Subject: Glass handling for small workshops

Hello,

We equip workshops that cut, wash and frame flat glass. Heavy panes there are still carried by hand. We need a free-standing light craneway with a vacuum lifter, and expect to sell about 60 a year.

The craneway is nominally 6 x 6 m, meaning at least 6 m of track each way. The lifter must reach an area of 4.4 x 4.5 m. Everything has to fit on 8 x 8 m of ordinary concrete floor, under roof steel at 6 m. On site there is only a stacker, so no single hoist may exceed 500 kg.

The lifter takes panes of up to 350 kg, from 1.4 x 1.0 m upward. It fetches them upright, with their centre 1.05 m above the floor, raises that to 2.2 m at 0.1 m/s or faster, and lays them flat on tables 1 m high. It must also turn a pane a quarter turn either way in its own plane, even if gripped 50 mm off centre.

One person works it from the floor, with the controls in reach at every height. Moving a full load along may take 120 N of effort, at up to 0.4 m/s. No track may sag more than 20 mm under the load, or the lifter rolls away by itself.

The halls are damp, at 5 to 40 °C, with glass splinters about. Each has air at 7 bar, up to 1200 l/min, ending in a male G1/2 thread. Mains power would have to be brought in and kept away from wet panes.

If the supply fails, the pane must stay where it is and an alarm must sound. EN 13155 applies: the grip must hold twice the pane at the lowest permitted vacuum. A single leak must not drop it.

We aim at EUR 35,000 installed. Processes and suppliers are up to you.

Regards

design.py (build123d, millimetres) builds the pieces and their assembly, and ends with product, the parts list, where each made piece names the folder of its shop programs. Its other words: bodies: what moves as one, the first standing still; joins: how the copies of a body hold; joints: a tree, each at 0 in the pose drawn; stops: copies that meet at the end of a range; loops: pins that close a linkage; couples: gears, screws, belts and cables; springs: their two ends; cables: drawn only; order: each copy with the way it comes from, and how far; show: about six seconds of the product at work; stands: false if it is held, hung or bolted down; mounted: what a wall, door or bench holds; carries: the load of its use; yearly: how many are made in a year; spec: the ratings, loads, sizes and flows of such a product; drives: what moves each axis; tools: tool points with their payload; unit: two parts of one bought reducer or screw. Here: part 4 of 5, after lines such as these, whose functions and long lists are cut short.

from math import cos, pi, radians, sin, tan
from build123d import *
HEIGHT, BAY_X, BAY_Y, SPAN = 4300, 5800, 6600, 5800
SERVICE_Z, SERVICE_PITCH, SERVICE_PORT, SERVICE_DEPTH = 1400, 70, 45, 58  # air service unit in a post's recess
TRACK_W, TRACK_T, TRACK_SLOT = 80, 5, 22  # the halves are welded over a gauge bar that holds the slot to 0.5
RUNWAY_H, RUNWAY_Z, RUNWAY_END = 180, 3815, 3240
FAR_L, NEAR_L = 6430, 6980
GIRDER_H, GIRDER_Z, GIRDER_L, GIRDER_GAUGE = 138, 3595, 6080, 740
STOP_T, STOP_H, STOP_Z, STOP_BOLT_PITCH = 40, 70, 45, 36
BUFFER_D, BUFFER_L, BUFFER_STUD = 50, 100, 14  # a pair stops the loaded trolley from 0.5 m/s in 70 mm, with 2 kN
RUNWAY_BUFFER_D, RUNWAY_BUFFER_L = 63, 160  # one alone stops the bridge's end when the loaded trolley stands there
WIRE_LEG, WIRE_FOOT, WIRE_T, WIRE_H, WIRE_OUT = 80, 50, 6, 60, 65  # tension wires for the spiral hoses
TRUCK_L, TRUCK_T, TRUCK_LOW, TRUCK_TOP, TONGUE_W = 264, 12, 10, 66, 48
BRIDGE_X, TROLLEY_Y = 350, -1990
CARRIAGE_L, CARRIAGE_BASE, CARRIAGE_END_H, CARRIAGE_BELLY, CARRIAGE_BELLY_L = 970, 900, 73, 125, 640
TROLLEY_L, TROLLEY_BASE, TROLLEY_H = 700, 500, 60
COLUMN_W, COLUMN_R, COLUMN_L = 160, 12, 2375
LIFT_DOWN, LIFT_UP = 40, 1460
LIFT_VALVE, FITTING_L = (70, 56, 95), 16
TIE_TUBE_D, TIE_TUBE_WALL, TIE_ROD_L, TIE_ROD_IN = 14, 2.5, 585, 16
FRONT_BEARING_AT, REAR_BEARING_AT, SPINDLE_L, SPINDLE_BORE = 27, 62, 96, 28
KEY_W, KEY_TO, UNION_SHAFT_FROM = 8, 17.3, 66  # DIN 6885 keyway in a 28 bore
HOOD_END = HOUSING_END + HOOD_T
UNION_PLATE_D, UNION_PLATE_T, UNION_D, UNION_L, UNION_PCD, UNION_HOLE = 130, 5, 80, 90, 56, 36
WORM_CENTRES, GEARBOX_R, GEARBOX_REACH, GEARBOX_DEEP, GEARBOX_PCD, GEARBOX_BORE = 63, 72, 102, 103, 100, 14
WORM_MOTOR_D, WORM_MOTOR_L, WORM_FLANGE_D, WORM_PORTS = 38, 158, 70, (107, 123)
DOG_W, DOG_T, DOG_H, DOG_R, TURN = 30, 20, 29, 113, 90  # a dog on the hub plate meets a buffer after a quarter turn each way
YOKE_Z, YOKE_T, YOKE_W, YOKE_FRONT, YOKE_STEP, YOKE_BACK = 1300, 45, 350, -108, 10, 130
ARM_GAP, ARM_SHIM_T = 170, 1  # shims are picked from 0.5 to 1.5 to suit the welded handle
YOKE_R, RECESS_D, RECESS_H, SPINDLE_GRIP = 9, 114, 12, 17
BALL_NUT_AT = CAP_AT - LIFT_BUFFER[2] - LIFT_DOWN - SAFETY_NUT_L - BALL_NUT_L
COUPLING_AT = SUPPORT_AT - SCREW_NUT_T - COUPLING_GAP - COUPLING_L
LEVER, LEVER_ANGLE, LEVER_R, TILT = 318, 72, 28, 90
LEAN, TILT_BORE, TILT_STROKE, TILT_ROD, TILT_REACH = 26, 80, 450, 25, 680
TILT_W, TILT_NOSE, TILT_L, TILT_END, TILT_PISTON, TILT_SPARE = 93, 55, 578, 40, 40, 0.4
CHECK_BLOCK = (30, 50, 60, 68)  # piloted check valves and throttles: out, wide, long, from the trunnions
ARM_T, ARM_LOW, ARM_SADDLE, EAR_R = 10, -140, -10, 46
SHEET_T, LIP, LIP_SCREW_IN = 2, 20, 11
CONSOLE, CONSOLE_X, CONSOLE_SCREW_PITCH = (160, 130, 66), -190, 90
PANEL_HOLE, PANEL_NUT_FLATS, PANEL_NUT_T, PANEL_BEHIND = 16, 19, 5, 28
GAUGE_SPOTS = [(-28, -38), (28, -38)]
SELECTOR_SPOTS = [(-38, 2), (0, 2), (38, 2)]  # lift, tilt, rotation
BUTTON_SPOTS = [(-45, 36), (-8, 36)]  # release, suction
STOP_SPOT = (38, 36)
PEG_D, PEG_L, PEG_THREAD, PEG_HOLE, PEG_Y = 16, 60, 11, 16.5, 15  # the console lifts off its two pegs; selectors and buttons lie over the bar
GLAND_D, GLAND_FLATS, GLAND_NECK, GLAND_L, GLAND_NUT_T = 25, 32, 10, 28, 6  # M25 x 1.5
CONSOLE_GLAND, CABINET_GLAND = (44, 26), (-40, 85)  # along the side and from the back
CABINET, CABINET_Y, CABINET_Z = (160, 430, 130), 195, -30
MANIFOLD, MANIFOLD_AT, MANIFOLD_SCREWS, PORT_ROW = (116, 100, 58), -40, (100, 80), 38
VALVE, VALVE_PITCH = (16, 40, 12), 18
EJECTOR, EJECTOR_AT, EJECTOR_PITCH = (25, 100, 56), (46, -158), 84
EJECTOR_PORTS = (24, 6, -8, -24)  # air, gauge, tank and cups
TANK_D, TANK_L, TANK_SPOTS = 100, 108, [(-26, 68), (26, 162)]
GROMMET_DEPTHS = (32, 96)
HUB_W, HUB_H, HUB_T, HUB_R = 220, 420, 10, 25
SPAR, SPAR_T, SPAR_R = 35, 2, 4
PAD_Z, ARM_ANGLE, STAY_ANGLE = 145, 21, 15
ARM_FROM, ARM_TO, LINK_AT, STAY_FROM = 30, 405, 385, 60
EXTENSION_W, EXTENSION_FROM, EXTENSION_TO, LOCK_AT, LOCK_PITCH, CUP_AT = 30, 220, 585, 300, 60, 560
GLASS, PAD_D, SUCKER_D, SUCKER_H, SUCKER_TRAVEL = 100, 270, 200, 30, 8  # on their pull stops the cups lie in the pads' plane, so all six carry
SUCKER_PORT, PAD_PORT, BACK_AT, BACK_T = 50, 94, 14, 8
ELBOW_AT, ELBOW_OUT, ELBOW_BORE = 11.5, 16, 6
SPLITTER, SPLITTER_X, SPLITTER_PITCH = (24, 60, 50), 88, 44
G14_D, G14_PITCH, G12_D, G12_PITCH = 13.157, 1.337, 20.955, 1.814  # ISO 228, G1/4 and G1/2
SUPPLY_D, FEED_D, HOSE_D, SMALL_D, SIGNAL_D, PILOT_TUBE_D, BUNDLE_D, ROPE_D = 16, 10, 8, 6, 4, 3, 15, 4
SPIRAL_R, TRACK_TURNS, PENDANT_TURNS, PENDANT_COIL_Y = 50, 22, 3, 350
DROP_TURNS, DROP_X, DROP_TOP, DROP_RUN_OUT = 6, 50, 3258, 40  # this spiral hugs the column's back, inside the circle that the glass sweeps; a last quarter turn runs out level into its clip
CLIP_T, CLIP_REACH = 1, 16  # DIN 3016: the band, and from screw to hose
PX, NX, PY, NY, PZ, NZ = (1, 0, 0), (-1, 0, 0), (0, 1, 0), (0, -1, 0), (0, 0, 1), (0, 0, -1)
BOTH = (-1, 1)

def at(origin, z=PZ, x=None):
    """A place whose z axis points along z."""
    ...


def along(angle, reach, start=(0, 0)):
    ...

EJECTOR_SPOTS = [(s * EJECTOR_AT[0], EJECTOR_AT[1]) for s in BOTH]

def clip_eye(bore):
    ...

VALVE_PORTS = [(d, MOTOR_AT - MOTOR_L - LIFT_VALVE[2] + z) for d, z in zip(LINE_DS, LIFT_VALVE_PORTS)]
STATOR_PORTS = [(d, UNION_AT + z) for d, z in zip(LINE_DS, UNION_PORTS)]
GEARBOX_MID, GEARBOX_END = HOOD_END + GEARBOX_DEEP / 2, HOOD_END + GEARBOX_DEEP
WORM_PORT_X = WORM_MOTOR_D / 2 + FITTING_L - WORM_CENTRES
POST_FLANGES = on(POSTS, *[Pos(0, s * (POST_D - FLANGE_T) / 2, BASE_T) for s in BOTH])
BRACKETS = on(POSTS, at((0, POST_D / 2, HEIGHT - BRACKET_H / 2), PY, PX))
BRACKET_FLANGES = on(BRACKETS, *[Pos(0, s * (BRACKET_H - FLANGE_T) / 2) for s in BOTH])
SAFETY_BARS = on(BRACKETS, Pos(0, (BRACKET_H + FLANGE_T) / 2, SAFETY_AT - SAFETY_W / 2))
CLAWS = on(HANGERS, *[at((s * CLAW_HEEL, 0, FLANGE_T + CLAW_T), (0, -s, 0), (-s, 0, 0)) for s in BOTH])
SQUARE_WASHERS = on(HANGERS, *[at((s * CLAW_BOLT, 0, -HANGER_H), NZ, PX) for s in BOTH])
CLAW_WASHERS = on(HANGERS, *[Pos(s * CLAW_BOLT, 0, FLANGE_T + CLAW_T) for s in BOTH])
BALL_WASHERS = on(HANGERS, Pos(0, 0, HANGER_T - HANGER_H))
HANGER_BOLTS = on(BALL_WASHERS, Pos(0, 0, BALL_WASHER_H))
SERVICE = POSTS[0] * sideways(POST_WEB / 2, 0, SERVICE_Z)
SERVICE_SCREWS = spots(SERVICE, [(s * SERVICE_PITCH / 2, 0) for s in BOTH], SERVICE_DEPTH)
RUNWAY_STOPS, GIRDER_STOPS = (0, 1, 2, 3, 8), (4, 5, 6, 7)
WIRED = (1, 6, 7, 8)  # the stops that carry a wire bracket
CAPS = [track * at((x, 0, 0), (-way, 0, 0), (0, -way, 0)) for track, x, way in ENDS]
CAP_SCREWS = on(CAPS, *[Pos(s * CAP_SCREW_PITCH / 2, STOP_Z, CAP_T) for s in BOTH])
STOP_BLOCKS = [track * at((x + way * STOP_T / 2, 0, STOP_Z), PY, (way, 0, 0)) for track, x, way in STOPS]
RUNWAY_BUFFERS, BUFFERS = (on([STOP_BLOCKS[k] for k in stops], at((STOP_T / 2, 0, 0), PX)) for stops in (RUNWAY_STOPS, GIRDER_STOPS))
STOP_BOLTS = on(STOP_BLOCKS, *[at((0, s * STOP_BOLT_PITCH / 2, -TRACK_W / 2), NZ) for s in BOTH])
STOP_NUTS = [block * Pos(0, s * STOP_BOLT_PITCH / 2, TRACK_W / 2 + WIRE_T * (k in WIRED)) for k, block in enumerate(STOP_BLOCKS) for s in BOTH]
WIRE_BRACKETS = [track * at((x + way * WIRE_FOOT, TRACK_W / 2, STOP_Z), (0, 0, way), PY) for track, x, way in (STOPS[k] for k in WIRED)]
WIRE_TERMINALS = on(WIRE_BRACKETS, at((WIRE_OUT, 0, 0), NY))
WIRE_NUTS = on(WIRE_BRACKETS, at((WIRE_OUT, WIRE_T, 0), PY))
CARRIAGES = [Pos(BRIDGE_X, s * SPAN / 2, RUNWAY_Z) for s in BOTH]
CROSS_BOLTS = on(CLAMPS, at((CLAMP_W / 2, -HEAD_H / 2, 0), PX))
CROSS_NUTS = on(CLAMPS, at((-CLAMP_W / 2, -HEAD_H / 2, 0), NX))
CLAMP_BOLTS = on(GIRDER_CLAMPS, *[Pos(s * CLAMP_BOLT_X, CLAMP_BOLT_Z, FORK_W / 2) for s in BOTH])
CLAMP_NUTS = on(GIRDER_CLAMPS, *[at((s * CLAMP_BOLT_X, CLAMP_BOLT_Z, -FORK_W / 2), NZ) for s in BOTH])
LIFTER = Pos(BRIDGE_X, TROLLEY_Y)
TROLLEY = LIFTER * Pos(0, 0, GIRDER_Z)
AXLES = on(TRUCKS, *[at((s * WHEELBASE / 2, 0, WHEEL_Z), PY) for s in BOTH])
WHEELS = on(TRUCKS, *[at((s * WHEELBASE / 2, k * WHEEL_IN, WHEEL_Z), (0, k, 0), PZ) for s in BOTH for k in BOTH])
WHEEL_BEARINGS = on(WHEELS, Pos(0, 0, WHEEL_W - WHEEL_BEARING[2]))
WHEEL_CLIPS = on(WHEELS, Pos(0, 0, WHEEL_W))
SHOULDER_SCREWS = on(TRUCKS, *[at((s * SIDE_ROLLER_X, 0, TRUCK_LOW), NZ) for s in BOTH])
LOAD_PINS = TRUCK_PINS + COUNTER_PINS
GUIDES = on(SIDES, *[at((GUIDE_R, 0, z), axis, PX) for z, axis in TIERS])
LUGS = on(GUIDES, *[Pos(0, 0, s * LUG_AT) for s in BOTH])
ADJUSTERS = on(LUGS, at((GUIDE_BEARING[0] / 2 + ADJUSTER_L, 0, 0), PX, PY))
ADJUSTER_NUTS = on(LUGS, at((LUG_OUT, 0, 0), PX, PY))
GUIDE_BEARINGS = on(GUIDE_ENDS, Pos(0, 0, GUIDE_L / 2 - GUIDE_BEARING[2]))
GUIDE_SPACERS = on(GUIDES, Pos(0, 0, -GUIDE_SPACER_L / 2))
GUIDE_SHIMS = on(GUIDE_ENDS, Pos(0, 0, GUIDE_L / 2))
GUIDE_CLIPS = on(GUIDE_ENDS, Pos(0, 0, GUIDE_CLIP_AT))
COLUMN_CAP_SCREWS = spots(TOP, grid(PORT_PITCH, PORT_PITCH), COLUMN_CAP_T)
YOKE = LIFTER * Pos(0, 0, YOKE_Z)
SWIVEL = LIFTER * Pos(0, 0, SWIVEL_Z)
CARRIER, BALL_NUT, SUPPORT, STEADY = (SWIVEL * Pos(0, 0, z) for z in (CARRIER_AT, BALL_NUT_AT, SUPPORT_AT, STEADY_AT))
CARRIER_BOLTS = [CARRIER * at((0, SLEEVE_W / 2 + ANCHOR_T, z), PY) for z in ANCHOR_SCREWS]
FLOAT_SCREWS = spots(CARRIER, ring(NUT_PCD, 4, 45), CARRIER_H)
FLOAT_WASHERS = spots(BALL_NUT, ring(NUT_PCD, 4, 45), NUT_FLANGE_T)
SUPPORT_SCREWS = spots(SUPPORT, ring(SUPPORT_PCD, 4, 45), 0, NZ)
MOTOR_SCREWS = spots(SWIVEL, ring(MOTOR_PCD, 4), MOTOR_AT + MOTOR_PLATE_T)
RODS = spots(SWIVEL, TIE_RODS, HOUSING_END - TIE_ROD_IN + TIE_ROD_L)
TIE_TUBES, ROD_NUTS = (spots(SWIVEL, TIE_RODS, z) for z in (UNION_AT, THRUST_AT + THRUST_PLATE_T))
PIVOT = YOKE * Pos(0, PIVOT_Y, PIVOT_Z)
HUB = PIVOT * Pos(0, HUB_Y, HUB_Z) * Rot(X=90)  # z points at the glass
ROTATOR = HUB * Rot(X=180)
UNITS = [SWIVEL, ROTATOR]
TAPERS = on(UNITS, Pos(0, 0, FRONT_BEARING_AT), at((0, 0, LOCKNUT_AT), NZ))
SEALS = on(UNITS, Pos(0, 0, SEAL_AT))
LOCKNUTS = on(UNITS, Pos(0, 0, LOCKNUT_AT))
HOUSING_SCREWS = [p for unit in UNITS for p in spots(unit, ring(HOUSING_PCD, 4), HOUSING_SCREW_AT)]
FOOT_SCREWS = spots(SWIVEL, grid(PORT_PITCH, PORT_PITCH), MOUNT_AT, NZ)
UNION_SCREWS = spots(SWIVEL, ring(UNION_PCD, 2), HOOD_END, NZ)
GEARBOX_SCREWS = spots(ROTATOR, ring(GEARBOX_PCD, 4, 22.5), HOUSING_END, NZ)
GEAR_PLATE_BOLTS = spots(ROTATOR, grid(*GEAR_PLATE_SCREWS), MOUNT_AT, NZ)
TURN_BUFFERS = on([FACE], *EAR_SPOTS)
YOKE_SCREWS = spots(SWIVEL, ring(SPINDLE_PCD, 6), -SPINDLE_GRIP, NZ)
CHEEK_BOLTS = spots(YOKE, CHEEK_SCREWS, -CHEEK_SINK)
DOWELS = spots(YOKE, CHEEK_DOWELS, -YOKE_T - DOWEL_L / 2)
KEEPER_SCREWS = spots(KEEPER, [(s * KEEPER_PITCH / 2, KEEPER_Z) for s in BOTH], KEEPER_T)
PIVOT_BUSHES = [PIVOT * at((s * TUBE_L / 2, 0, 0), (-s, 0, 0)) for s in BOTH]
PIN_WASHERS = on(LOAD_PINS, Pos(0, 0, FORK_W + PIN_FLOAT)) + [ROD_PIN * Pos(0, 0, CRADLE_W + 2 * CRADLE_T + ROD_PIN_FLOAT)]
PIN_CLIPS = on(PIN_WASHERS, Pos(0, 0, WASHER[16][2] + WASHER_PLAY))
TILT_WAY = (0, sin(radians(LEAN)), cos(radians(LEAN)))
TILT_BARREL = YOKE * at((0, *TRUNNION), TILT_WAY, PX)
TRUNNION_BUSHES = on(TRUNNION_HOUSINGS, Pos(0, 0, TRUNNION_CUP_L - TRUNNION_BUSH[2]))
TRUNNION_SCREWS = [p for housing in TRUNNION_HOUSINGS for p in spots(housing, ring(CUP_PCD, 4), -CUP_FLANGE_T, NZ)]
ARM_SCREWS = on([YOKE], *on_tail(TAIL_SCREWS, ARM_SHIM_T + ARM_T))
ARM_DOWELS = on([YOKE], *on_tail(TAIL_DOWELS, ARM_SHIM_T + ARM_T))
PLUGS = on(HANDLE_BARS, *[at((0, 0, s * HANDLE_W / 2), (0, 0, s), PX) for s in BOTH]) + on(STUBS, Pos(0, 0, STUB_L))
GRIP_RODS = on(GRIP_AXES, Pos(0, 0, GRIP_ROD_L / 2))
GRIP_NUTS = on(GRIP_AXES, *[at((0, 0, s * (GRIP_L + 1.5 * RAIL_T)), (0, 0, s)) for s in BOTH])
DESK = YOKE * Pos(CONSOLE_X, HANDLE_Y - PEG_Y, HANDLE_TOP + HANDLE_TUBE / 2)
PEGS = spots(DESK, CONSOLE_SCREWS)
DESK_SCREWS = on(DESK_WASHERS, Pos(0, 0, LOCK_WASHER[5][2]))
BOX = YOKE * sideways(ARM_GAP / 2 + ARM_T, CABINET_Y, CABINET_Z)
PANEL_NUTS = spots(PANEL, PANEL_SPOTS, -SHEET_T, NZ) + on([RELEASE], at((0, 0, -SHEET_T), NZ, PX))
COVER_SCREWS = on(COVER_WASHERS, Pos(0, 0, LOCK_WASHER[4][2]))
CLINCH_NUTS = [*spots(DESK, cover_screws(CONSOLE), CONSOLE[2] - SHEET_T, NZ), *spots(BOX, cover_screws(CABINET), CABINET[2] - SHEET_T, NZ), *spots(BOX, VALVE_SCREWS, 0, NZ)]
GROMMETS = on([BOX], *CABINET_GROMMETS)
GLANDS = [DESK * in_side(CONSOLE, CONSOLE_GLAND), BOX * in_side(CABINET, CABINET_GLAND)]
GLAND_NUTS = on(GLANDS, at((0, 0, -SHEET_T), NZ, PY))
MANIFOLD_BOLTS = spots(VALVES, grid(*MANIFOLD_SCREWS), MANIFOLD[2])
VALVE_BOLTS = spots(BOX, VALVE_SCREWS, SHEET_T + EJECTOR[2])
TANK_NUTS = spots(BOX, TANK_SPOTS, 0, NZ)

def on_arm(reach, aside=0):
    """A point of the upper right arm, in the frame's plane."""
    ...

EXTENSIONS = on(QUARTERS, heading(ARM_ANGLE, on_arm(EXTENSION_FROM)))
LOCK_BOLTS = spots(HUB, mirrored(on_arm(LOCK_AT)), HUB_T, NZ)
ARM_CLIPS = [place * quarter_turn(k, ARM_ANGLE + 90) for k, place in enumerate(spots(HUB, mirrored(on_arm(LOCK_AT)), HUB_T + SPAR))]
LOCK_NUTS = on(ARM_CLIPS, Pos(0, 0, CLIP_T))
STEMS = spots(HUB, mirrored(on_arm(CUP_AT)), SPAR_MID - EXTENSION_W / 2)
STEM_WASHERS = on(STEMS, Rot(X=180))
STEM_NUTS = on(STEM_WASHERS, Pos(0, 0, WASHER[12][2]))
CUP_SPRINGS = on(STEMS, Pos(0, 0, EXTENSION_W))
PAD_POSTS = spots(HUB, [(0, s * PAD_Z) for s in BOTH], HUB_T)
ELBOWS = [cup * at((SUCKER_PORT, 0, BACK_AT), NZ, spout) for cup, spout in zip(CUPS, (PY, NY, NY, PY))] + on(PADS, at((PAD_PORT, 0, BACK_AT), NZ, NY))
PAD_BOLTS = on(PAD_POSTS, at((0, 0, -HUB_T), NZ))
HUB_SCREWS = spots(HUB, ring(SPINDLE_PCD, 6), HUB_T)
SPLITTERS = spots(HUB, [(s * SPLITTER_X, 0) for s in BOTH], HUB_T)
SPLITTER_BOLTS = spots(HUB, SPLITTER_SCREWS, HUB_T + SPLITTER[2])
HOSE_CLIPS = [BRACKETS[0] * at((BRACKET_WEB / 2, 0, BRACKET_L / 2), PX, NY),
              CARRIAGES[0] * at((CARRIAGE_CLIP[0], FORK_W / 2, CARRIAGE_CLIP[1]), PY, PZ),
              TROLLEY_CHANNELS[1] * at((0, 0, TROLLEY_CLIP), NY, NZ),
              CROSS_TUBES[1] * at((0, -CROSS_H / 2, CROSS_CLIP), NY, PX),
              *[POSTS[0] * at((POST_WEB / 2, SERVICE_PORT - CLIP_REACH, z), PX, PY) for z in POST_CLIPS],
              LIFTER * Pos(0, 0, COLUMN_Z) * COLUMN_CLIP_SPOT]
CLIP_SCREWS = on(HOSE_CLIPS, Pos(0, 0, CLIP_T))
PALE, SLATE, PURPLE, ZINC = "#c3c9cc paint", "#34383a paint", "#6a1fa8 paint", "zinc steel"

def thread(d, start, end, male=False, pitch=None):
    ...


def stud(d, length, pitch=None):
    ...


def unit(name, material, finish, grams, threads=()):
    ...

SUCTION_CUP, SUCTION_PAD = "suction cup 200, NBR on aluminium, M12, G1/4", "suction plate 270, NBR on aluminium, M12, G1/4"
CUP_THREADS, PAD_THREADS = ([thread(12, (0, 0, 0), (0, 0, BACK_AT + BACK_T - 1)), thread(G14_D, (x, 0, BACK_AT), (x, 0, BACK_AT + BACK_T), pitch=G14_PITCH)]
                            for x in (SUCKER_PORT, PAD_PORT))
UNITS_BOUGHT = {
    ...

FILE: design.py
    "Panel nut": unit("panel nut M16 x 1", "brass", "nickel", 5, [thread(PANEL_HOLE, (0, 0, 0), (0, 0, PANEL_NUT_T), pitch=1)]),
    "Grommet": unit("open grommet 36 x 30 for 2 mm sheet", "rubber EPDM", "black rubber", 6),
    "Cable gland": unit("cable gland M25 x 1.5 for 13 to 18 mm", "PA6", "#6f7271 plastic", 22, stud(GLAND_D, GLAND_NECK, 1.5)),
    "Gland nut": unit("gland locknut M25 x 1.5", "PA6", "#6f7271 plastic", 4, [thread(GLAND_D, (0, 0, 0), (0, 0, GLAND_NUT_T), pitch=1.5)]),
    "Valve manifold": unit("air-piloted valve manifold: two 5/3 valves, meter-out throttles, suction valve, two-hand release valve, lift interlock, "
                           "and cartridge valve that vents the feed of both 5/3 valves during a lift, 10 bar",
                           "aluminium", "aluminium", 1500),
    "Warning unit": unit("self-contained warning unit for vacuum lifters, 100 dB, with its own battery, two vacuum switches and a pressure switch", "ABS", "black plastic", 300),
    "Ejector": unit("vacuum ejector, 85 kPa, with air saving, filter, check valve and blow-off", "aluminium", "black plastic", 280),
    "Vacuum tank": unit("vacuum reservoir 0.75 l with M8 stud", "stainless steel", "stainless steel", 550, stud(8, 14)),
    "Suction cup back": unit(SUCTION_CUP, "aluminium", "#77787a paint", 600, CUP_THREADS),
    "Suction cup rubber": unit(SUCTION_CUP, "rubber NBR", "#77787a rubber", 200),
    "Suction pad back": unit(SUCTION_PAD, "aluminium", "#9fb0bb paint", 1260, PAD_THREADS),
    "Suction pad rubber": unit(SUCTION_PAD, "rubber NBR", "#a6b0ba rubber", 370),
    "Hose elbow": unit("push-in swivel elbow G1/4 for 8 mm hose", "brass", "nickel", 22, stud(G14_D, BACK_T - 1, G14_PITCH)),
    "Vacuum splitter": unit("vacuum distributor block, one 6 mm inlet and three 8 mm outlets with shut-off valves", "aluminium", "aluminium", 120),
    "Hose clip": unit("hose clip DIN 3016, 16 mm, band 9", "steel", ZINC, 5),
    "Vacuum hose clip": unit("hose clip DIN 3016, 8 mm, band 20", "steel", ZINC, 9),
}


def some(name, first, count=1):
    """The names of count copies, from the one with index first."""
    return [f"{name}-{k + 1}" for k in range(first, first + count)]


def all_of(**counts):
    return [copy for name, count in counts.items() for copy in some(name.replace("_", " "), 0, count)]


def point(place, local=(0, 0, 0)):
    return [round(v, 3) for v in (place * Pos(*local)).position]


def way(place, local=PZ):
    return [round(a - b, 5) for a, b in zip((place * Pos(*local)).position, place.position)]


def pairs(kind, *couples):
    return [[a, b, kind] for group in couples for a, b in group]


def each_to(name, count, other, share=1):
    """Every copy of name with the copy of other that it belongs to; share copies belong to one."""
    return [(f"{name}-{k + 1}", f"{other}-{k // share + 1}") for k in range(count)]


def pin_copies(first, count=1):
    return [copy for name in ("Load pin", "Pin washer", "Pin clip") for copy in some(name, first, count)]


def truck_copies(t):
    return [*some("Truck plate", t), *some("Wheel axle", 2 * t, 2), *some("Wheel bearing inner ring", 4 * t, 4), *some("Wheel clip", 4 * t, 4),
            *some("Side roller", 2 * t, 2), *some("Shoulder screw", 2 * t, 2), *some("Pin spacer", 2 * t, 2), *pin_copies(t)]


def turning_copies(u):
    return [*some("Spindle", u), *some("Taper bearing cone", 2 * u, 2), *some("Bearing locknut", u)]


def housing_copies(u):
    return [*some("Bearing housing", u), *some("Housing screw", 4 * u, 4), *some("Taper bearing cup", 2 * u, 2), *some("Shaft seal", u)]


BODIES = {
    "frame": ["Base plate-1"],
    "bridge": [*all_of(Girder_half=4, Girder_cap=4, Carriage_plate=4, Carriage_bolt=8, Carriage_nut=8), *some("Track clamp", 4, 4), *some("Cross bolt", 4, 4),
               *some("Cross bolt nut", 4, 4),
               *some("End cap screw", 8, 8), *some("Stop block", 4, 4), *some("Buffer", 0, 4), *some("Stop bolt", 8, 8), *some("Stop nut", 8, 8),
               *some("Wire bracket", 1, 2), *some("Wire terminal", 1, 2), *some("Wire nut", 1, 2), *some("Wire locknut", 1, 2), "Hose clip-2", "Hose clip screw-2",
               *some("Counter roller", 0, 4), *pin_copies(8, 4), *[c for t in range(4) for c in truck_copies(t)]],
    "trolley": [*all_of(Trolley_channel=2, Cross_tube=2, Guide_sleeve=1, Roller_lug=16, Guide_axle=8, Guide_bearing_inner_ring=16, Guide_shim=16,
                        Guide_spacer=8, Guide_clip=16, Roller_set_screw=16, Roller_locknut=16, Anchor_plate=1, Carrier_screw=3, Nut_carrier=1,
                        Slide_ring=1, Ball_screw_nut=1, Ball_nut_washer=4, Ball_nut_screw=4),
                *some("Counter roller", 4, 4), *pin_copies(12, 4), *some("Hose clip", 2, 2), *some("Hose clip screw", 2, 2), *[c for t in range(4, 8) for c in truck_copies(t)]],
    "column": [*all_of(Column=1, Column_cap=1, Column_cap_screw=4, Column_foot=1, Column_foot_screw=4, Union_plate=1, Rotary_union_stator=1, Union_screw=2,
                       Tie_rod=4, Tie_tube=4, Coupling_bell=1, Tie_rod_nut=4, Motor_plate=1, Lift_motor_case=1, Motor_screw=4, Thrust_plate=1,
                       Support_unit_housing=1, Support_screw=4, Lift_buffer=2, Steady_bearing_outer_ring=1), *housing_copies(0), "Hose clip-8", "Hose clip screw-8"],
    "lift screw": all_of(Ball_screw_shaft=1, Support_unit_rings=1, Support_locknut=1, Coupling=1, Lift_motor_shaft=1, Steady_bearing_inner_ring=1, Steady_clip=1),
    "yoke": [*all_of(Yoke_plate=1, Yoke_screw=6, Yoke_cheek=2, Cheek_screw=4, Cheek_dowel=2, Tilt_pin=1, Pin_keeper=1, Keeper_screw=2, Rotary_union_rotor=1,
                     Trunnion_housing=2, Trunnion_bush=2, Trunnion_screw=8, Handle_arm=2, Arm_shim=2, Arm_screw=4, Arm_dowel=4, Handle_bar=2, Handle_upright=2, Handle_rung=1, Handle_stub=2,
                     Tube_plug=6, Grip_rail=6, Grip=4, Grip_rod=2, Grip_nut=4, Console_tray=1, Console_panel=1, Console_screw=2, Vacuum_gauge=2, Selector_valve=3,
                     Push_button_valve=3, Stop_button_valve=1, Panel_nut=9, Cabinet_tray=1, Cabinet_cover=1, Cover_screw=8, Grommet=4, Valve_manifold=1,
                     Console_peg=2, Clinch_nut=14, Cable_gland=2, Gland_nut=2, Manifold_screw=4, Ejector=2, Warning_unit=1, Valve_screw=6,
                     Vacuum_tank=2, Tank_nut=2, Console_lock_washer=2, Cover_lock_washer=8), *turning_copies(0)],
    "cradle": [*all_of(Pivot_tube=1, Pivot_bush=2, Cradle_side=2, Cradle_face=1, Rotation_buffer=2, Gearbox_plate=1, Gearbox_plate_screw=4,
                       Worm_gearmotor_case=1, Gearbox_screw=4, Rod_pin=1, Rod_spacer=2), "Pin washer-17", "Pin clip-17", *housing_copies(1)],
    "cup frame": [*all_of(Hub_plate=1, Hub_screw=6, Frame_arm=4, Frame_link=4, Frame_stay=4, Arm_extension=4, Extension_bolt=4, Extension_nut=4, Cup_spring=4, Pad_post=2,
                          Pad_bolt=2, Suction_pad_back=2, Suction_pad_rubber=2, Vacuum_splitter=2, Splitter_screw=4, Vacuum_hose_clip=4, Stop_dog=1, Worm_gearmotor_shaft=1),
                  *some("Hose elbow", 4, 2), *turning_copies(1)],
    "tilt barrel": ["Tilt cylinder barrel-1"],
    "tilt rod": ["Tilt cylinder rod-1"],
    **{f"cup {k}": [f"{name}-{k}" for name in ("Cup stem", "Stem washer", "Stem nut", "Suction cup back", "Suction cup rubber", "Hose elbow")] for k in range(1, 5)},
    **{f"wheel {k}": [f"Wheel-{k}", f"Wheel bearing outer ring-{k}"] for k in range(1, 33)},
    **{f"guide roller {k + 1}": [*some("Guide roller", k), *some("Guide bearing outer ring", 2 * k, 2)] for k in range(8)},
}

JOINS = [
    # MAG fillet welds on steel, TIG on the handle
    *pairs("weld", each_to("Post web", 4, "Base plate"), each_to("Post flange", 8, "Base plate", 2), each_to("Post flange", 8, "Post web", 2),
           each_to("Bracket flange", 8, "Bracket web", 2), [(f"Bracket web-{k + 1}", f"Post flange-{2 * k + 2}") for k in range(4)],
           [(f"Bracket flange-{k + 1}", f"Post flange-{k // 2 * 2 + 2}") for k in range(8)], [(f"Safety bar-{k + 1}", f"Bracket flange-{2 * k + 2}") for k in range(4)],
           [some("Near runway half", 0, 2), some("Far runway half", 0, 2), some("Girder half", 0, 2), some("Girder half", 2, 2)],
           [(tube, other) for tube in some("Cross tube", 0, 2) for other in (*some("Trolley channel", 0, 2), "Guide sleeve-1")],
           each_to("Roller lug", 16, "Guide sleeve", 16), each_to("Cradle side", 2, "Pivot tube", 2), each_to("Cradle side", 2, "Cradle face", 2),
           [(upright, other) for upright in some("Handle upright", 0, 2) for other in (*some("Handle bar", 0, 2), "Handle rung-1")],
           each_to("Handle stub", 2, "Handle bar", 2), each_to("Handle arm", 2, "Handle bar", 2), each_to("Handle arm", 2, "Handle rung", 2),
           [(f"Grip rail-{3 * k + n + 1}", other) for k in range(2) for n, other in enumerate(("Handle bar-1", f"Handle stub-{k + 1}", "Handle bar-2"))],
           each_to("Frame arm", 4, "Hub plate", 4), each_to("Frame stay", 4, "Hub plate", 4), each_to("Frame link", 4, "Frame arm"), each_to("Frame stay", 4, "Frame link"),
           [("Frame link-1", "Frame link-3"), ("Frame link-2", "Frame link-4"), ("Stop dog-1", "Hub plate-1")]),
    *pairs("press", each_to("Wheel axle", 16, "Truck plate", 2), each_to("Wheel bearing outer ring", 32, "Wheel"), each_to("Wheel bearing inner ring", 32, "Wheel axle", 2),
           each_to("Guide bearing outer ring", 16, "Guide roller", 2), each_to("Taper bearing cup", 4, "Bearing housing", 2), each_to("Shaft seal", 2, "Bearing housing"),
           [("Taper bearing cone-1", "Spindle-1"), ("Taper bearing cone-3", "Spindle-2"), ("Steady bearing outer ring-1", "Column cap-1")],
           each_to("Pivot bush", 2, "Pivot tube", 2), each_to("Trunnion bush", 2, "Trunnion housing"),
           each_to("Cheek dowel", 2, "Yoke cheek"), each_to("Arm dowel", 4, "Yoke plate", 4),
           [(nut, "Console tray-1" if k < 4 else "Cabinet tray-1") for k, nut in enumerate(some("Clinch nut", 0, 14))],
           each_to("Tube plug", 4, "Handle bar", 2), [(f"Tube plug-{k + 5}", f"Handle stub-{k + 1}") for k in range(2)]),
    # The operator lifts the console off its pegs, and keeps it in hand, when the head rises out of reach
    ["Console tray-1", "Handle bar-2", "rests"],
    # The rubber is sold vulcanised to its back
    *pairs("glue", each_to("Suction cup rubber", 4, "Suction cup back"), each_to("Suction pad rubber", 2, "Suction pad back")),
    *pairs("glue", [("Lift buffer-1", "Support unit housing-1"), ("Lift buffer-2", "Column cap-1")]),
]

PAYLOAD = 350
RUNWAY_STOP_REACH, STOP_REACH = (STOP_T + buffer + TRUCK_L / 2 for buffer in (RUNWAY_BUFFER_L, BUFFER_L))
BRIDGE_RANGE = [RUNWAY_END - FAR_L + RUNWAY_STOP_REACH + CARRIAGE_BASE / 2 - BRIDGE_X, RUNWAY_END - RUNWAY_STOP_REACH - CARRIAGE_BASE / 2 - BRIDGE_X]
TROLLEY_RANGE = [s * (GIRDER_L / 2 - STOP_REACH - TROLLEY_BASE / 2) - TROLLEY_Y for s in BOTH]


def joint(name, kind, base, moves, place, axis=PZ, **more):
    return {"name": name, "type": kind, "on": base, "moves": moves, "at": point(place), "axis": way(place, axis), **more}


JOINTS = [
    joint("bridge", "slide", "frame", "bridge", CARRIAGES[0], PX, range=BRIDGE_RANGE),
    joint("trolley", "slide", "bridge", "trolley", TROLLEY, PY, range=TROLLEY_RANGE),
    joint("lift", "slide", "trolley", "column", BALL_NUT, range=[-LIFT_DOWN, LIFT_UP]),
    joint("lift screw", "hinge", "column", "lift screw", SUPPORT),
    joint("swivel", "hinge", "column", "yoke", SWIVEL * Pos(0, 0, FRONT_BEARING_AT)),
    joint("tilt", "hinge", "yoke", "cradle", PIVOT, PX, range=[0, TILT], holds_by=["Tilt cylinder barrel-1", "Tilt cylinder rod-1"]),
    joint("rotation", "hinge", "cradle", "cup frame", HUB * Pos(0, 0, -FRONT_BEARING_AT), range=[-TURN, TURN]),
    joint("trunnion", "hinge", "yoke", "tilt barrel", TILT_BARREL, PX, range=[-1, 14]),
    joint("tilt stroke", "slide", "tilt barrel", "tilt rod", TILT_BARREL, range=[-TILT_SPARE, TILT_STROKE - TILT_SPARE]),
    # The round stems can also turn in their guides
    *[joint(f"cup {k + 1}", "slide", "cup frame", f"cup {k + 1}", stem, NZ, range=[0, SUCKER_TRAVEL]) for k, stem in enumerate(STEMS)],
    *[joint(f"wheel {k + 1}", "hinge", "bridge" if k < 16 else "trolley", f"wheel {k + 1}", place) for k, place in enumerate(WHEEL_BEARINGS)],
    *[joint(f"guide roller {k + 1}", "hinge", "trolley", f"guide roller {k + 1}", place) for k, place in enumerate(GUIDES)],
]


def put(names, direction, travel):
    return [{"put": [names] if isinstance(names, str) else names, "from": list(direction), "travel": travel}]


def fit(name, places, travel, first=0, count=None, side=PZ, also=None):
    """Steps that bring copies in, each from that side of its own place; those that come the same way share a step."""
    steps = {}
    for k in range(first, len(places) if count is None else first + count):
        steps.setdefault(tuple(way(places[k], side)), []).extend(some(name, k) + (some(also, k) if also else []))
    return [s for direction, names in steps.items() for s in put(names, direction, travel)]


def group(name, first, *steps):
    return [{"group": name, "steps": [{"put": [first]}, *[s for some_steps in steps for s in some_steps]]}]


def post_steps(k):
    return [*group(f"post {k + 1}", f"Post web-{k + 1}",
                   fit("Post flange", POST_FLANGES, 30, 2 * k, 1, NY), fit("Post flange", POST_FLANGES, 30, 2 * k + 1, 1, PY), put(f"Base plate-{k + 1}", NZ, 30),
                   fit("Bracket web", BRACKETS, 30, k, 1), fit("Bracket flange", BRACKET_FLANGES, 30, 2 * k, 1, NY), fit("Bracket flange", BRACKET_FLANGES, 30, 2 * k + 1, 1, PY),
                   fit("Safety bar", SAFETY_BARS, 30, k, 1, PY)),
            *put(f"@post {k + 1}", PZ, 50)]


def hanger_steps(k):
    return group(f"hanger {k + 1}", f"Hanger channel-{k + 1}", fit("Spherical washer", BALL_WASHERS, 50, k, 1), fit("Hanger bolt", HANGER_BOLTS, 180, k, 1),
                 put(f"Uplift nut-{k + 1}", NZ, 130), put(f"Hanger nut-{k + 1}", NZ, 60))


def stop_steps(k, overhang=0):
    name, places, stops, long = ("Buffer", BUFFERS, GIRDER_STOPS, BUFFER_L) if k in GIRDER_STOPS else ("Runway buffer", RUNWAY_BUFFERS, RUNWAY_STOPS, RUNWAY_BUFFER_L)
    steps = [*group(f"stop {k + 1}", f"Stop block-{k + 1}", fit(name, places, 20, stops.index(k), 1)),
             *put(f"@stop {k + 1}", way(STOP_BLOCKS[k], NX), overhang + STOP_T + long + 20), *fit("Stop bolt", STOP_BOLTS, 105, 2 * k, 2)]
    if k in WIRED:
        n = WIRED.index(k)
        steps += fit("Wire bracket", WIRE_BRACKETS, 25, n, 1, PX)
    steps += fit("Stop nut", STOP_NUTS, 25, 2 * k, 2)
    if k in WIRED:
        steps += [*group(f"terminal {n + 1}", f"Wire terminal-{n + 1}", fit("Wire locknut", WIRE_TERMINALS, 40, n, 1, NZ)),
                  *put(f"@terminal {n + 1}", way(WIRE_TERMINALS[n]), 35), *fit("Wire nut", WIRE_NUTS, 30, n, 1)]
    if k < len(CAPS):
        steps += put(f"Runway cap-{k + 1}" if k < 4 else f"Girder cap-{k - 3}", way(CAPS[k]), 20) + fit("End cap screw", CAP_SCREWS, 30, 2 * k, 2)
    return steps


def clamp_steps(k, direction, travel):
    return put(f"Track clamp-{k + 1}", direction, travel) + fit("Cross bolt", CROSS_BOLTS, 105, k, 1) + fit("Cross bolt nut", CROSS_NUTS, 25, k, 1)


def runway_steps(n, name, first, second):
    """A runway is welded, given its clamps and hangers, raised to its brackets and clawed on."""
    hangers = (2 * n, 2 * n + 1)
    return [*[s for k in hangers for s in hanger_steps(k)],
            *group(name, first, put(second, NY, 30), clamp_steps(hangers[0], NX, 900), clamp_steps(hangers[1], PX, 400), *[put(f"@hanger {k + 1}", PZ, 40) for k in hangers]),
            *put(f"@{name}", NZ, 100), *fit("Hanger claw", CLAWS, 40, 4 * n, 4, NX),
            *[s for k in range(4 * n, 4 * n + 4) for s in group(f"claw bolt {k + 1}", f"Claw bolt-{k + 1}", fit("Square washer", SQUARE_WASHERS, 105, k, 1, NZ))],
            *[{"put": [f"@claw bolt {k + 1}"], "path": [[0, 0, -105], [0, 250 - 500 * n, 0]]} for k in range(4 * n, 4 * n + 4)],
            *fit("Claw washer", CLAW_WASHERS, 30, 4 * n, 4), *put(some("Claw nut", 4 * n, 4), PZ, 30)]


def truck_steps(t):
    wheels = range(4 * t, 4 * t + 4)
    return [*[s for k in wheels for s in group(f"wheel {k + 1}", f"Wheel-{k + 1}", fit("Wheel bearing outer ring", WHEEL_BEARINGS, 15, k, 1, also="Wheel bearing inner ring"))],
            *group(f"truck {t + 1}", f"Truck plate-{t + 1}", fit("Wheel axle", AXLES, 45, 2 * t, 2), *[put(f"@wheel {k + 1}", way(WHEELS[k]), 30) for k in wheels],
                   fit("Wheel clip", WHEEL_CLIPS, 25, 4 * t, 4, NX), put(some("Side roller", 2 * t, 2), NZ, 15), fit("Shoulder screw", SHOULDER_SCREWS, 30, 2 * t, 2))]


def pin_steps(first, count=1):
    return [*fit("Load pin", LOAD_PINS, 65, first, count, NZ), *fit("Pin washer", PIN_WASHERS, 15, first, count), *fit("Pin clip", PIN_CLIPS, 30, first, count, NX)]


def fork_steps(f):
    """A fork takes its two counter rollers, then the tongue of each truck between two spacers."""
    steps = put(some("Counter roller", 2 * f, 2), PZ, 70) + pin_steps(8 + 2 * f, 2)
    for t in (2 * f, 2 * f + 1):
        steps += put(f"@truck {t + 1}", PZ, 70) + put(some("Pin spacer", 2 * t, 2), PZ, 130) + pin_steps(t)
    return steps


def guide_steps(k):
    ends = [fit("Guide bearing outer ring", GUIDE_BEARINGS, 12, 2 * k + n, 1, also="Guide bearing inner ring") for n in range(2)]
    return group(f"guide {k + 1}", f"Guide roller-{k + 1}", ends[0], fit("Guide spacer", GUIDE_SPACERS, 130, k, 1), ends[1])


def clip_steps(first, count=1):
    return fit("Hose clip", HOSE_CLIPS, 20, first, count) + fit("Hose clip screw", CLIP_SCREWS, 15, first, count)


def spindle_steps(u):
    """The spindle is pressed into the front cone while a tube backs that through the housing; the rear bearing follows."""
    front, rear = (fit("Taper bearing cup", TAPERS, 45, k, 1, NZ, "Taper bearing cone") for k in (2 * u, 2 * u + 1))
    return [*fit("Bearing housing", UNITS, 30, u, 1), *fit("Housing screw", HOUSING_SCREWS, 90, 4 * u, 4), *front,
            *fit("Shaft seal", SEALS, 15, u, 1, NZ), *fit("Spindle", UNITS, 90, u, 1, NZ), *rear, *fit("Bearing locknut", LOCKNUTS, 25, u, 1)]


def carriage_steps(c):
    return [*put(f"Carriage plate-{2 * c + 1}", NY, 160 if c == 0 else 20), *put(f"Carriage plate-{2 * c + 2}", PY, 20 if c == 0 else 160),
            *fit("Carriage bolt", CLAMP_BOLTS, 75, 4 * c, 4), *fit("Carriage nut", CLAMP_NUTS, 25, 4 * c, 4), *fork_steps(c)]


def gland_steps(k):
    return fit("Cable gland", GLANDS, 15, k, 1) + fit("Gland nut", GLAND_NUTS, 12, k, 1)


def locked_steps(name, screws, first, count):
    """Each screw takes its lock washer before it goes in."""
    return [s for k in range(first, first + count)
            for s in group(f"{name} screw {k + 1}", f"{name} screw-{k + 1}", fit(f"{name} lock washer", screws, 15, k, 1, NZ)) + put(f"@{name} screw {k + 1}", way(screws[k]), 15)]


def sucker_steps(name, k, elbow):
    return [{"group": f"{name} {k + 1}", "steps": [{"put": [f"{name} back-{k + 1}", f"{name} rubber-{k + 1}"]}, *fit("Hose elbow", ELBOWS, 15, elbow, 1)]}]


GLASS_SIDE = way(HUB)
ORDER = [
    *[s for k in range(4) for s in post_steps(k)],
    *put("Air service unit-1", PX, 100), *fit("Service unit screw", SERVICE_SCREWS, 70), *clip_steps(0), *clip_steps(4, 3),
    *runway_steps(0, "near runway", "Near runway half-1", "Near runway half-2"),
    *runway_steps(1, "far runway", "Far runway half-1", "Far runway half-2"),
    *stop_steps(8, NEAR_L - FAR_L), *stop_steps(0), *stop_steps(2),
    *[s for t in range(8) for s in truck_steps(t)],
    *[s for k in range(8) for s in guide_steps(k)],
    *group("trolley", "Guide sleeve-1", fit("Roller lug", LUGS, 20, side=PX), put("Cross tube-1", NY, 30), put("Cross tube-2", PY, 30),
           put("Trolley channel-1", NX, 30), put("Trolley channel-2", PX, 30),
           *[put(f"@guide {k + 1}", way(GUIDES[k], PY), 50) for k in range(8)], fit("Guide shim", GUIDE_SHIMS, 40, side=NX), *[fit("Guide axle", GUIDES, 170, k, 1) for k in range(8)],
           fit("Guide clip", GUIDE_CLIPS, 25, side=NX), fit("Roller set screw", ADJUSTERS, 20), fit("Roller locknut", ADJUSTER_NUTS, 10),
           fork_steps(2), fork_steps(3), clip_steps(2, 2)),
    *[s for g in range(2) for s in group(f"girder {g + 1}", f"Girder half-{2 * g + 1}", put(f"Girder half-{2 * g + 2}", NX, 30),
                                         clamp_steps(4 + g, NY, 160), clamp_steps(6 + g, PY, 160))],
    *group("bridge", "@trolley", put("@girder 1", PY, 1450), put("@girder 2", PY, 1450), *[stop_steps(k) for k in range(4, 8)], carriage_steps(0), carriage_steps(1), clip_steps(1)),
    *put("@bridge", PX, 3500), *stop_steps(1), *stop_steps(3),
    *group("union", "Union plate-1", put(["Rotary union stator-1", "Rotary union rotor-1"], PZ, 50), fit("Union screw", UNION_SCREWS, 20)),
    *group("motor", "Motor plate-1", put(["Lift motor case-1", "Lift motor shaft-1"], NZ, 60), fit("Motor screw", MOTOR_SCREWS, 25)),
    *group("support", "Thrust plate-1", put(["Support unit housing-1", "Support unit rings-1"], NZ, 40), fit("Support screw", SUPPORT_SCREWS, 40), put("Lift buffer-1", PZ, 20)),
    {"group": "ball screw", "steps": [{"put": ["Ball screw shaft-1", "Ball screw nut-1"]}, *put("Slide ring-1", NZ, BALL_NUT_AT - COUPLING_AT),
                                      *put("Nut carrier-1", NZ, BALL_NUT_AT - COUPLING_AT), *fit("Ball nut washer", FLOAT_WASHERS, 120), *fit("Ball nut screw", FLOAT_SCREWS, 130),
                                      *put("@support", NZ, 120), *put("Support locknut-1", NZ, 50)]},

    # The lift drive is stacked on the swivel and piped on the bench, then slid into the column as one
    *group("lift drive", "Column foot-1", spindle_steps(0), put("@union", PZ, 45), fit("Tie rod", RODS, 45), fit("Tie tube", TIE_TUBES, TIE_ROD_L),
           put("@motor", PZ, TIE_ROD_L), put("Coupling-1", PZ, 130), put("Coupling bell-1", PZ, 130), put("@ball screw", PZ, 100), fit("Tie rod nut", ROD_NUTS, 20)),
    *group("cap", "Column cap-1", put(["Steady bearing outer ring-1", "Steady bearing inner ring-1"], PZ, 15), put("Lift buffer-2", NZ, 20)),
    *group("column", "Column-1", put("@lift drive", NZ, COLUMN_L + 30), fit("Column foot screw", FOOT_SCREWS, 50), put("@cap", PZ, 40), fit("Column cap screw", COLUMN_CAP_SCREWS, 45),
           put("Steady clip-1", NX, 25), clip_steps(7)),
    *put("@column", NZ, 480), *put("Anchor plate-1", PY, 20), *fit("Carrier screw", CARRIER_BOLTS, 50),
    *group("handle", "Handle rung-1", put("Handle upright-1", NX, 20), put("Handle upright-2", PX, 20), put("Handle bar-1", NZ, 20), put("Handle bar-2", PZ, 20),
           put(some("Handle stub", 0, 2), PY, 50), put(some("Grip rail", 0, 6), PY, 20), put(some("Handle arm", 0, 2), NY, 20),
           fit("Tube plug", PLUGS, 20), put(some("Grip", 0, 4), PY, 40), fit("Grip rod", GRIP_RODS, 300), fit("Grip nut", GRIP_NUTS, 20)),
    *[s for k in range(2) for s in group(f"trunnion {k + 1}", f"Trunnion housing-{k + 1}", fit("Trunnion bush", TRUNNION_BUSHES, 30, k, 1))],
    *[s for k in range(2) for s in group(f"cheek {k + 1}", f"Yoke cheek-{k + 1}", fit("Cheek dowel", DOWELS, 15, k, 1))],
    *group("yoke", "Yoke plate-1", put("@cheek 1", NZ, 20), put("@cheek 2", NZ, 20), fit("Cheek screw", CHEEK_BOLTS, 70)),
    *put("@yoke", NZ, 30), *fit("Yoke screw", YOKE_SCREWS, 50), *put("@handle", PY, 130), *put(some("Arm shim", 0, 2), PZ, 50),
    *fit("Arm screw", ARM_SCREWS, 35), *fit("Arm dowel", ARM_DOWELS, 35),
    *put(["Tilt cylinder barrel-1", "Tilt cylinder rod-1"], TILT_WAY, 900), *put("@trunnion 1", NX, 45), *put("@trunnion 2", PX, 45), *fit("Trunnion screw", TRUNNION_SCREWS, 22),
    *group("rotation drive", "Gearbox plate-1", put(["Worm gearmotor case-1", "Worm gearmotor shaft-1"], PY, 90), fit("Gearbox screw", GEARBOX_SCREWS, 35)),
    *group("cradle", "Cradle face-1", put("Cradle side-1", NX, 20), put("Cradle side-2", PX, 20), put("Pivot tube-1", PX, 230), fit("Pivot bush", PIVOT_BUSHES, 30, side=NZ),
           spindle_steps(1), put("@rotation drive", PY, 160), fit("Gearbox plate screw", GEAR_PLATE_BOLTS, 85), fit("Rotation buffer", TURN_BUFFERS, 20)),
    *put("@cradle", NY, 320), *put("Tilt pin-1", NX, 370), *put("Pin keeper-1", PZ, 20), *fit("Keeper screw", KEEPER_SCREWS, 20),
    *put(some("Rod spacer", 0, 2), NZ, 50), *put("Rod pin-1", NX, 170), *fit("Pin washer", PIN_WASHERS, 15, 16), *fit("Pin clip", PIN_CLIPS, 30, 16, 1, NX),
    *group("cup frame", "Hub plate-1", put(some("Frame arm", 0, 4), GLASS_SIDE, 40), put(some("Frame stay", 0, 4), GLASS_SIDE, 40),
           put(some("Frame link", 0, 2), GLASS_SIDE, 40), put(some("Frame link", 2, 2), GLASS_SIDE, 40), put("Stop dog-1", PY, 20),
           fit("Arm extension", EXTENSIONS, 200), fit("Extension bolt", LOCK_BOLTS, 55), fit("Vacuum hose clip", ARM_CLIPS, 20), fit("Extension nut", LOCK_NUTS, 20),
           fit("Vacuum splitter", SPLITTERS, 20), fit("Splitter screw", SPLITTER_BOLTS, 65), fit("Pad post", PAD_POSTS, 20), fit("Pad bolt", PAD_BOLTS, 95)),
    *put("@cup frame", GLASS_SIDE, 30), *fit("Hub screw", HUB_SCREWS, 30),
    *[s for k in range(2) for s in sucker_steps("Suction pad", k, 4 + k) + put(f"@Suction pad {k + 1}", GLASS_SIDE, 40)],
    *[s for k in range(4) for s in sucker_steps("Suction cup", k, k)],
    *[s for k in range(4) for s in group(f"cup {k + 1}", f"@Suction cup {k + 1}", fit("Cup stem", STEMS, 25, k, 1, NZ), fit("Cup spring", CUP_SPRINGS, 95, k, 1, NZ))
      + put(f"@cup {k + 1}", GLASS_SIDE, 60)],
    *fit("Stem washer", STEM_WASHERS, 25), *fit("Stem nut", STEM_NUTS, 22),
    *group("cabinet", "Cabinet tray-1", fit("Clinch nut", CLINCH_NUTS, 5, 4), fit("Grommet", GROMMETS, 15), gland_steps(1),
           [{"put": [tank], "path": [[15, 0, 0], [0, 0, 220]]} for tank in some("Vacuum tank", 0, 2)], fit("Tank nut", TANK_NUTS, 20),
           put(some("Ejector", 0, 2) + ["Warning unit-1"], PX, 140), fit("Valve screw", VALVE_BOLTS, 65)),
    *put("@cabinet", PX, 30), *put("Valve manifold-1", PX, 140), *fit("Manifold screw", MANIFOLD_BOLTS, 75),
    *group("cover", "Cabinet cover-1", put("Push button valve-3", PX, 45), fit("Panel nut", PANEL_NUTS, 40, 8)),
    *put("@cover", PX, 140), *locked_steps("Cover", COVER_SCREWS, 4, 4),
    *group("panel", "Console panel-1", put(all_of(Vacuum_gauge=2, Selector_valve=3, Push_button_valve=2, Stop_button_valve=1), PZ, 45), fit("Panel nut", PANEL_NUTS, 40, 0, 8)),
    *group("console", "Console tray-1", fit("Clinch nut", CLINCH_NUTS, 5, 0, 4), fit("Console peg", PEGS, 15, side=NZ), locked_steps("Console", DESK_SCREWS, 0, 2),
           gland_steps(0), put("@panel", PZ, 75), locked_steps("Cover", COVER_SCREWS, 0, 4)),
    *put("@console", PZ, PEG_L + 10),
]

AIR, VACUUM, PILOT = "#cfd4d7 rubber", "#6f7271 rubber", "#9aa3aa rubber"
VALVE_TOP, EJECTOR_TOP = SHEET_T + MANIFOLD[2], SHEET_T + EJECTOR[2]


def within(place, *local):
    return [point(place, p) for p in local]


def bent(body, d, *corners):
    """A hose's way on one body: straight runs, and bends of a little over three diameters' radius."""
    points = [Vector(*p) for p in corners]
    ways = [(b - a).normalized() for a, b in zip(points, points[1:])]
    through = [(points[0], ways[0])]
    for p, a, b in zip(points[1:], ways, ways[1:]):
        lead = 3.2 * d * tan(radians(a.get_angle(b)) / 2)
        through += [(p - a * lead, a), (p + b * lead, b)]
    return [[body, [round(v, 4) for v in p], [round(v, 5) for v in w]] for p, w in (*through, (points[-1], ways[-1]))]


def spiral(bodies, place, length, turns, hand=1):
    """A recoil hose round the z axis of place, between two bodies."""
    count, rise = round(4 * turns), length / turns / (2 * pi)
    return [[bodies[2 * k > count], point(place, (*along(90 * k * hand, SPIRAL_R), length * k / count)),
             way(place, Vector(*along(90 * (k + 1) * hand, SPIRAL_R), rise).normalized())] for k in range(count + 1)]


def ahead(entry, distance):
    return list(Vector(*entry[1]) + Vector(*entry[2]) * distance)


def hose(d, finish, *stretches):
    return {"d": d, "finish": finish, "through": [entry for stretch in stretches for entry in stretch]}


def supply_hose():
    """Up a post, along the near runway and a girder on tension wires, down behind the column, and through its slot to the lift motor's valve block."""
    bracket, carriage, channel, cross, post, *_, column = (point(clip, clip_eye(SUPPLY_D)) for clip in HOSE_CLIPS)
    out, rest = TRACK_W / 2 + WIRE_OUT, BRIDGE_X + GIRDER_GAUGE / 2
    x, y, z = point(SERVICE, (SERVICE_PORT, 60, 32))
    inlet = point(SWIVEL, (0, LIFT_VALVE[1] / 2 + FITTING_L, VALVE_PORTS[-1][1]))
    start, girder_start = bracket[0] - 105, carriage[1] + 55
    runway = spiral(("frame", "bridge"), at((start, -SPAN / 2 + out, RUNWAY_Z + STOP_Z), PX, PY), carriage[0] - 100 - start, TRACK_TURNS, hand=-1)
    girder = spiral(("bridge", "trolley"), at((rest + out, girder_start, GIRDER_Z + STOP_Z), PY, PX), channel[1] - 17 - girder_start, TRACK_TURNS)
    drop = spiral(("trolley", "column"), at((BRIDGE_X + DROP_X, column[1] + SPIRAL_R, DROP_TOP), NZ, PX), DROP_TOP - column[2] - DROP_RUN_OUT, DROP_TURNS)
    hang = ahead(runway[0], -40)
    up_post = bent("frame", SUPPLY_D, (x, y, z), (x, y, z + 60), (post[0], y, post[2] - 90), (post[0], y, bracket[2]), (x + 90, y, bracket[2]), (x + 90, y + 115, bracket[2]),
                   (bracket[0], y + 115, bracket[2]), (bracket[0], hang[1] + 25, bracket[2]), (*hang[:2], bracket[2]), hang, runway[0][1])
    on_bridge = bent("bridge", SUPPLY_D, runway[-1][1], ahead(runway[-1], 76), (ahead(runway[-1], 76)[0], *carriage[1:]), (carriage[0] + 50, *carriage[1:]),
                     (carriage[0] + 120, carriage[1] + 33, carriage[2]), ahead(girder[0], -152), girder[0][1])
    on_trolley = bent("trolley", SUPPLY_D, girder[-1][1], (girder[-1][1][0], *channel[1:]), (cross[0] - 65, *cross[1:]), ahead(drop[0], -60), drop[0][1])
    on_column = bent("column", SUPPLY_D, drop[-1][1], (drop[-1][1][0], *column[1:]), (column[0] - 80, *column[1:]), (inlet[0], inlet[1] + 56, inlet[2]), inlet)
    return hose(SUPPLY_D, AIR, up_post[:-1], runway, on_bridge[1:-1], girder, on_trolley[1:-1], drop, on_column[1:])


def column_loops():
    """From the union to the lift motor's valve block, in nested loops that stand out of the slot, where a hand can plug them."""
    return [hose(d, PILOT if d == SIGNAL_D else AIR,
                 bent("column", d, *within(SWIVEL, (0, UNION_D / 2 + FITTING_L, low), (0, reach, low), (0, reach, high), (0, LIFT_VALVE[1] / 2 + FITTING_L, high))))
            for (d, low), (_, high), reach in zip(STATOR_PORTS, VALVE_PORTS, (90, 98, 106, 120))]


def union_hose(s):
    """The rotor's two leads, air and a three-core pilot hose: down the spindle's bore and under the yoke to the manifold."""
    aside, spread, z, x = s * (FEED_D / 2 + 1), s * (FEED_D - 0.5), CABINET_Z + MANIFOLD_AT, ARM_GAP / 2 + ARM_T + GROMMET_DEPTHS[0]
    corners = (0, aside, UNION_SHAFT_FROM - RECESS_H), (0, aside, z), (x - spread, aside, z), (x - spread, CABINET_Y - MANIFOLD[0] / 2, z)
    return hose(FEED_D, AIR if s < 0 else PILOT, bent("yoke", FEED_D, *within(YOKE, *corners)))


def cradle_hose(finish, s, foot, hang, low, rise, *on_cradle):
    """From a port at foot out of the cabinet, and in a loop that hangs at y = hang down to z = low, and rises at x = rise to the cradle."""
    level, lane = GROMMET_DEPTHS[1] + 5 * s, LIFTER.position
    inside, ahead_of_cradle = within(BOX, foot, (*foot[:2], level)), within(ROTATOR, *on_cradle)
    (x, _, z), (_, y, end), rise = inside[-1], ahead_of_cradle[0], lane.X + rise + 6 * s
    hang, low = lane.Y + hang - 5 * s, YOKE_Z + low - 6 * s
    run = bent("yoke", SMALL_D, *inside, (x, hang, z), (x, hang, low), (rise, y, low), (rise, y, end), *ahead_of_cradle)
    fixed = 2 * len(on_cradle) + 1
    return hose(SMALL_D, finish, run[:-fixed], [["cradle", *entry[1:]] for entry in run[-fixed:]])


def rotation_hose(s):
    return cradle_hose(AIR, s, (8 * s - 26, MANIFOLD_AT + PORT_ROW, VALVE_TOP), 55, -264, 112, (WORM_PORT_X, -WORM_PORTS[s > 0], GEARBOX_MID))


def ejector_hose(s):
    """On the cradle it runs behind the pivot tube, over the gearbox, and from behind into its shaft."""
    x, y, near, far = 3.5 * s, -GEARBOX_R - 16, HOOD_END + 15 + 3.5 * s, GEARBOX_END + 22
    return cradle_hose(VACUUM, s, (s * EJECTOR_AT[0], EJECTOR_AT[1] + EJECTOR_PORTS[3], EJECTOR_TOP), 85, -292, 120,
                       (x - 30, y, near), (x - 30, y, far), (x - 30, -52, far), (x, 0, far), (x, 0, GEARBOX_END))


def tilt_hose(s):
    """From the manifold to the check valves on the tilt cylinder; the upright run takes its swing."""
    x, y, z = point(BOX, (MANIFOLD[0] / 2, MANIFOLD_AT, GROMMET_DEPTHS[0] + 8 * s))
    port = point(TILT_BARREL, (TILT_W / 2 - 2 + CHECK_BLOCK[0], 0, CHECK_BLOCK[3] + s * CHECK_BLOCK[2] / 4))
    run = bent("yoke", HOSE_D, (x, y, z), (x, port[1], z), (x, *port[1:]), port)
    return hose(HOSE_D, AIR, run[:-3], [["tilt barrel", *entry[1:]] for entry in run[-3:]])


def pendant_lead():
    """A sheathed bundle of twelve tubes from gland to gland; its coil lets the console hang 1.2 m under the cabinet."""
    end, start = (point(gland, (0, 0, -GLAND_NECK)) for gland in GLANDS)
    coil = spiral(("yoke", "yoke"), at((start[0] + SPIRAL_R, TROLLEY_Y + PENDANT_COIL_Y, start[2]), PZ, NX), end[2] - start[2], PENDANT_TURNS, hand=-1)
    return hose(BUNDLE_D, PILOT, bent("yoke", BUNDLE_D, start, point(GLANDS[1], (0, 0, GLAND_L))), coil,
                bent("yoke", BUNDLE_D, coil[-1][1], (start[0], *end[1:]), end)[1:])


def pilot_tube(place, *corners):
    return hose(PILOT_TUBE_D, PILOT, bent("yoke", PILOT_TUBE_D, *within(place, *corners)))


def console_tubes():
    """Two tubes to each selector and to the stop button, and one to each other unit; the stop button hands the pilot air on to selectors, buttons and the enable line."""
    (y, z), x, under = CONSOLE_GLAND, CONSOLE[0] / 2 - GLAND_NECK, CONSOLE[2] + SHEET_T - PANEL_BEHIND
    ports = [*GAUGE_SPOTS, *[(u + 3 * s, v - 2) for u, v in SELECTOR_SPOTS for s in BOTH], *[(u, v - 3) for u, v in BUTTON_SPOTS],
             *[(STOP_SPOT[0] + 3 * s, STOP_SPOT[1] - 2) for s in BOTH]]
    feed = (STOP_SPOT[0], STOP_SPOT[1] + 3)
    return [*[pilot_tube(DESK, (x, y, z), (x - 7, y, z), (*port, z), (*port, under)) for port in ports],
            *[pilot_tube(DESK, (*feed, under), (*feed, z - 8), (u, v + 3, z - 8), (u, v + 3, under)) for u, v in SELECTOR_SPOTS + BUTTON_SPOTS]]


def manifold_tubes():
    """The bundle's other ends, three on each valve of the manifold."""
    (y, z), x = CABINET_GLAND, CABINET[0] / 2 - GLAND_NECK
    ports = [((k - 1.5) * VALVE_PITCH, MANIFOLD_AT + n * VALVE[1] / 3) for k in range(4) for n in (-1, 0, 1)]
    return [pilot_tube(BOX, (x, y, z), (x - 10, y, z), (*port, z), (*port, VALVE_TOP + VALVE[2])) for port in ports]


def cabinet_pipes():
    """Each is bent into a bow, and plugged in from above once the blocks are screwed down."""
    def bow(d, finish, start, end, z):
        return hose(d, finish, bent("yoke", d, *within(BOX, start, (*start[:2], z), (*end[:2], z), end)))
    row, over, (air, gauge, tank, _) = MANIFOLD_AT - PORT_ROW, SHEET_T + TANK_L + 8, (EJECTOR_AT[1] + y for y in EJECTOR_PORTS)
    pipes = [bow(PILOT_TUBE_D, PILOT, (x, row, VALVE_TOP), (x, air, EJECTOR_TOP), 85) for x in (-9, 0, 9)]
    for s, (x, _), (u, v) in zip(BOTH, EJECTOR_SPOTS, TANK_SPOTS):
        pipes += [bow(HOSE_D, AIR, (34 * s, row, VALVE_TOP), (x, air, EJECTOR_TOP), 102), bow(PILOT_TUBE_D, PILOT, (19 * s, row, VALVE_TOP), (x, gauge, EJECTOR_TOP), 85),
                  hose(SMALL_D, VACUUM, bent("yoke", SMALL_D, *within(BOX, (x, tank, EJECTOR_TOP), (x, tank, over), (x, v - 70, over), (u, v - 25, over), (u, v - 7, over))))]
        port, under = 30 + 6 * s, CABINET[2] + SHEET_T - PANEL_BEHIND
        pipes.append(pilot_tube(BOX, (port, MANIFOLD_AT + PORT_ROW, VALVE_TOP), (port, MANIFOLD_AT + PORT_ROW, 118), (port, MANIFOLD_AT - PORT_ROW, 118),
                                (3 * s, MANIFOLD_AT - 22, 93), (3 * s, MANIFOLD_AT, 93), (3 * s, MANIFOLD_AT, under)))  # slack for the cover's button
    return pipes


def vacuum_circuit(s):
    """Through the gearbox's shaft to a splitter, and on to one pad and two cups that lie diagonally."""
    level, elbow, edge = HUB_T + SPAR + clip_eye(HOSE_D)[2], GLASS - SUCKER_H + BACK_AT - ELBOW_AT, SPLITTER[1] / 2
    inner, outer = s * (SPLITTER_X - 6), s * (SPLITTER_X + 6)
    loop = [(CUP_AT - 90, CLIP_REACH), (CUP_AT - 35, 38), (CUP_AT + 48, 38), (CUP_AT + 48, -SUCKER_PORT), (CUP_AT + ELBOW_OUT, -SUCKER_PORT)]

    def to_cup(k):
        """Along the arm and round the stem; the loop unwinds when the extension is drawn out."""
        way_out = [*[(*on_arm(r, CLIP_REACH), level) for r in (160, LINK_AT)], *[(*on_arm(*p), elbow) for p in loop]]
        return [(k * s * x, k * y, z) for x, y, z in way_out]
    feed = [(3.5 * s, 0, -GEARBOX_END), (3.5 * s, 0, SPAR), (s * (SPLITTER_X - SPLITTER[0] / 2), 0, SPAR)]
    runs = [[(outer, s * edge, level), (outer, s * (edge + 20), level), (outer, s * (PAD_Z - 35), elbow), (outer, s * (PAD_Z - ELBOW_OUT), elbow)],
            [(inner, edge, level), (inner, PAD_Z + 30, level), *to_cup(1)],
            [(inner, -edge, level), (inner, -edge - 30, level + 4.5 * (1 - s)), (-inner * 0.7, -PAD_Z + 38, level + 4.5 * (1 - s)), *to_cup(-1)]]
    return [hose(d, VACUUM, bent("cup frame", d, *within(HUB, *run))) for d, run in ((SMALL_D, feed), *[(HOSE_D, run) for run in runs])]
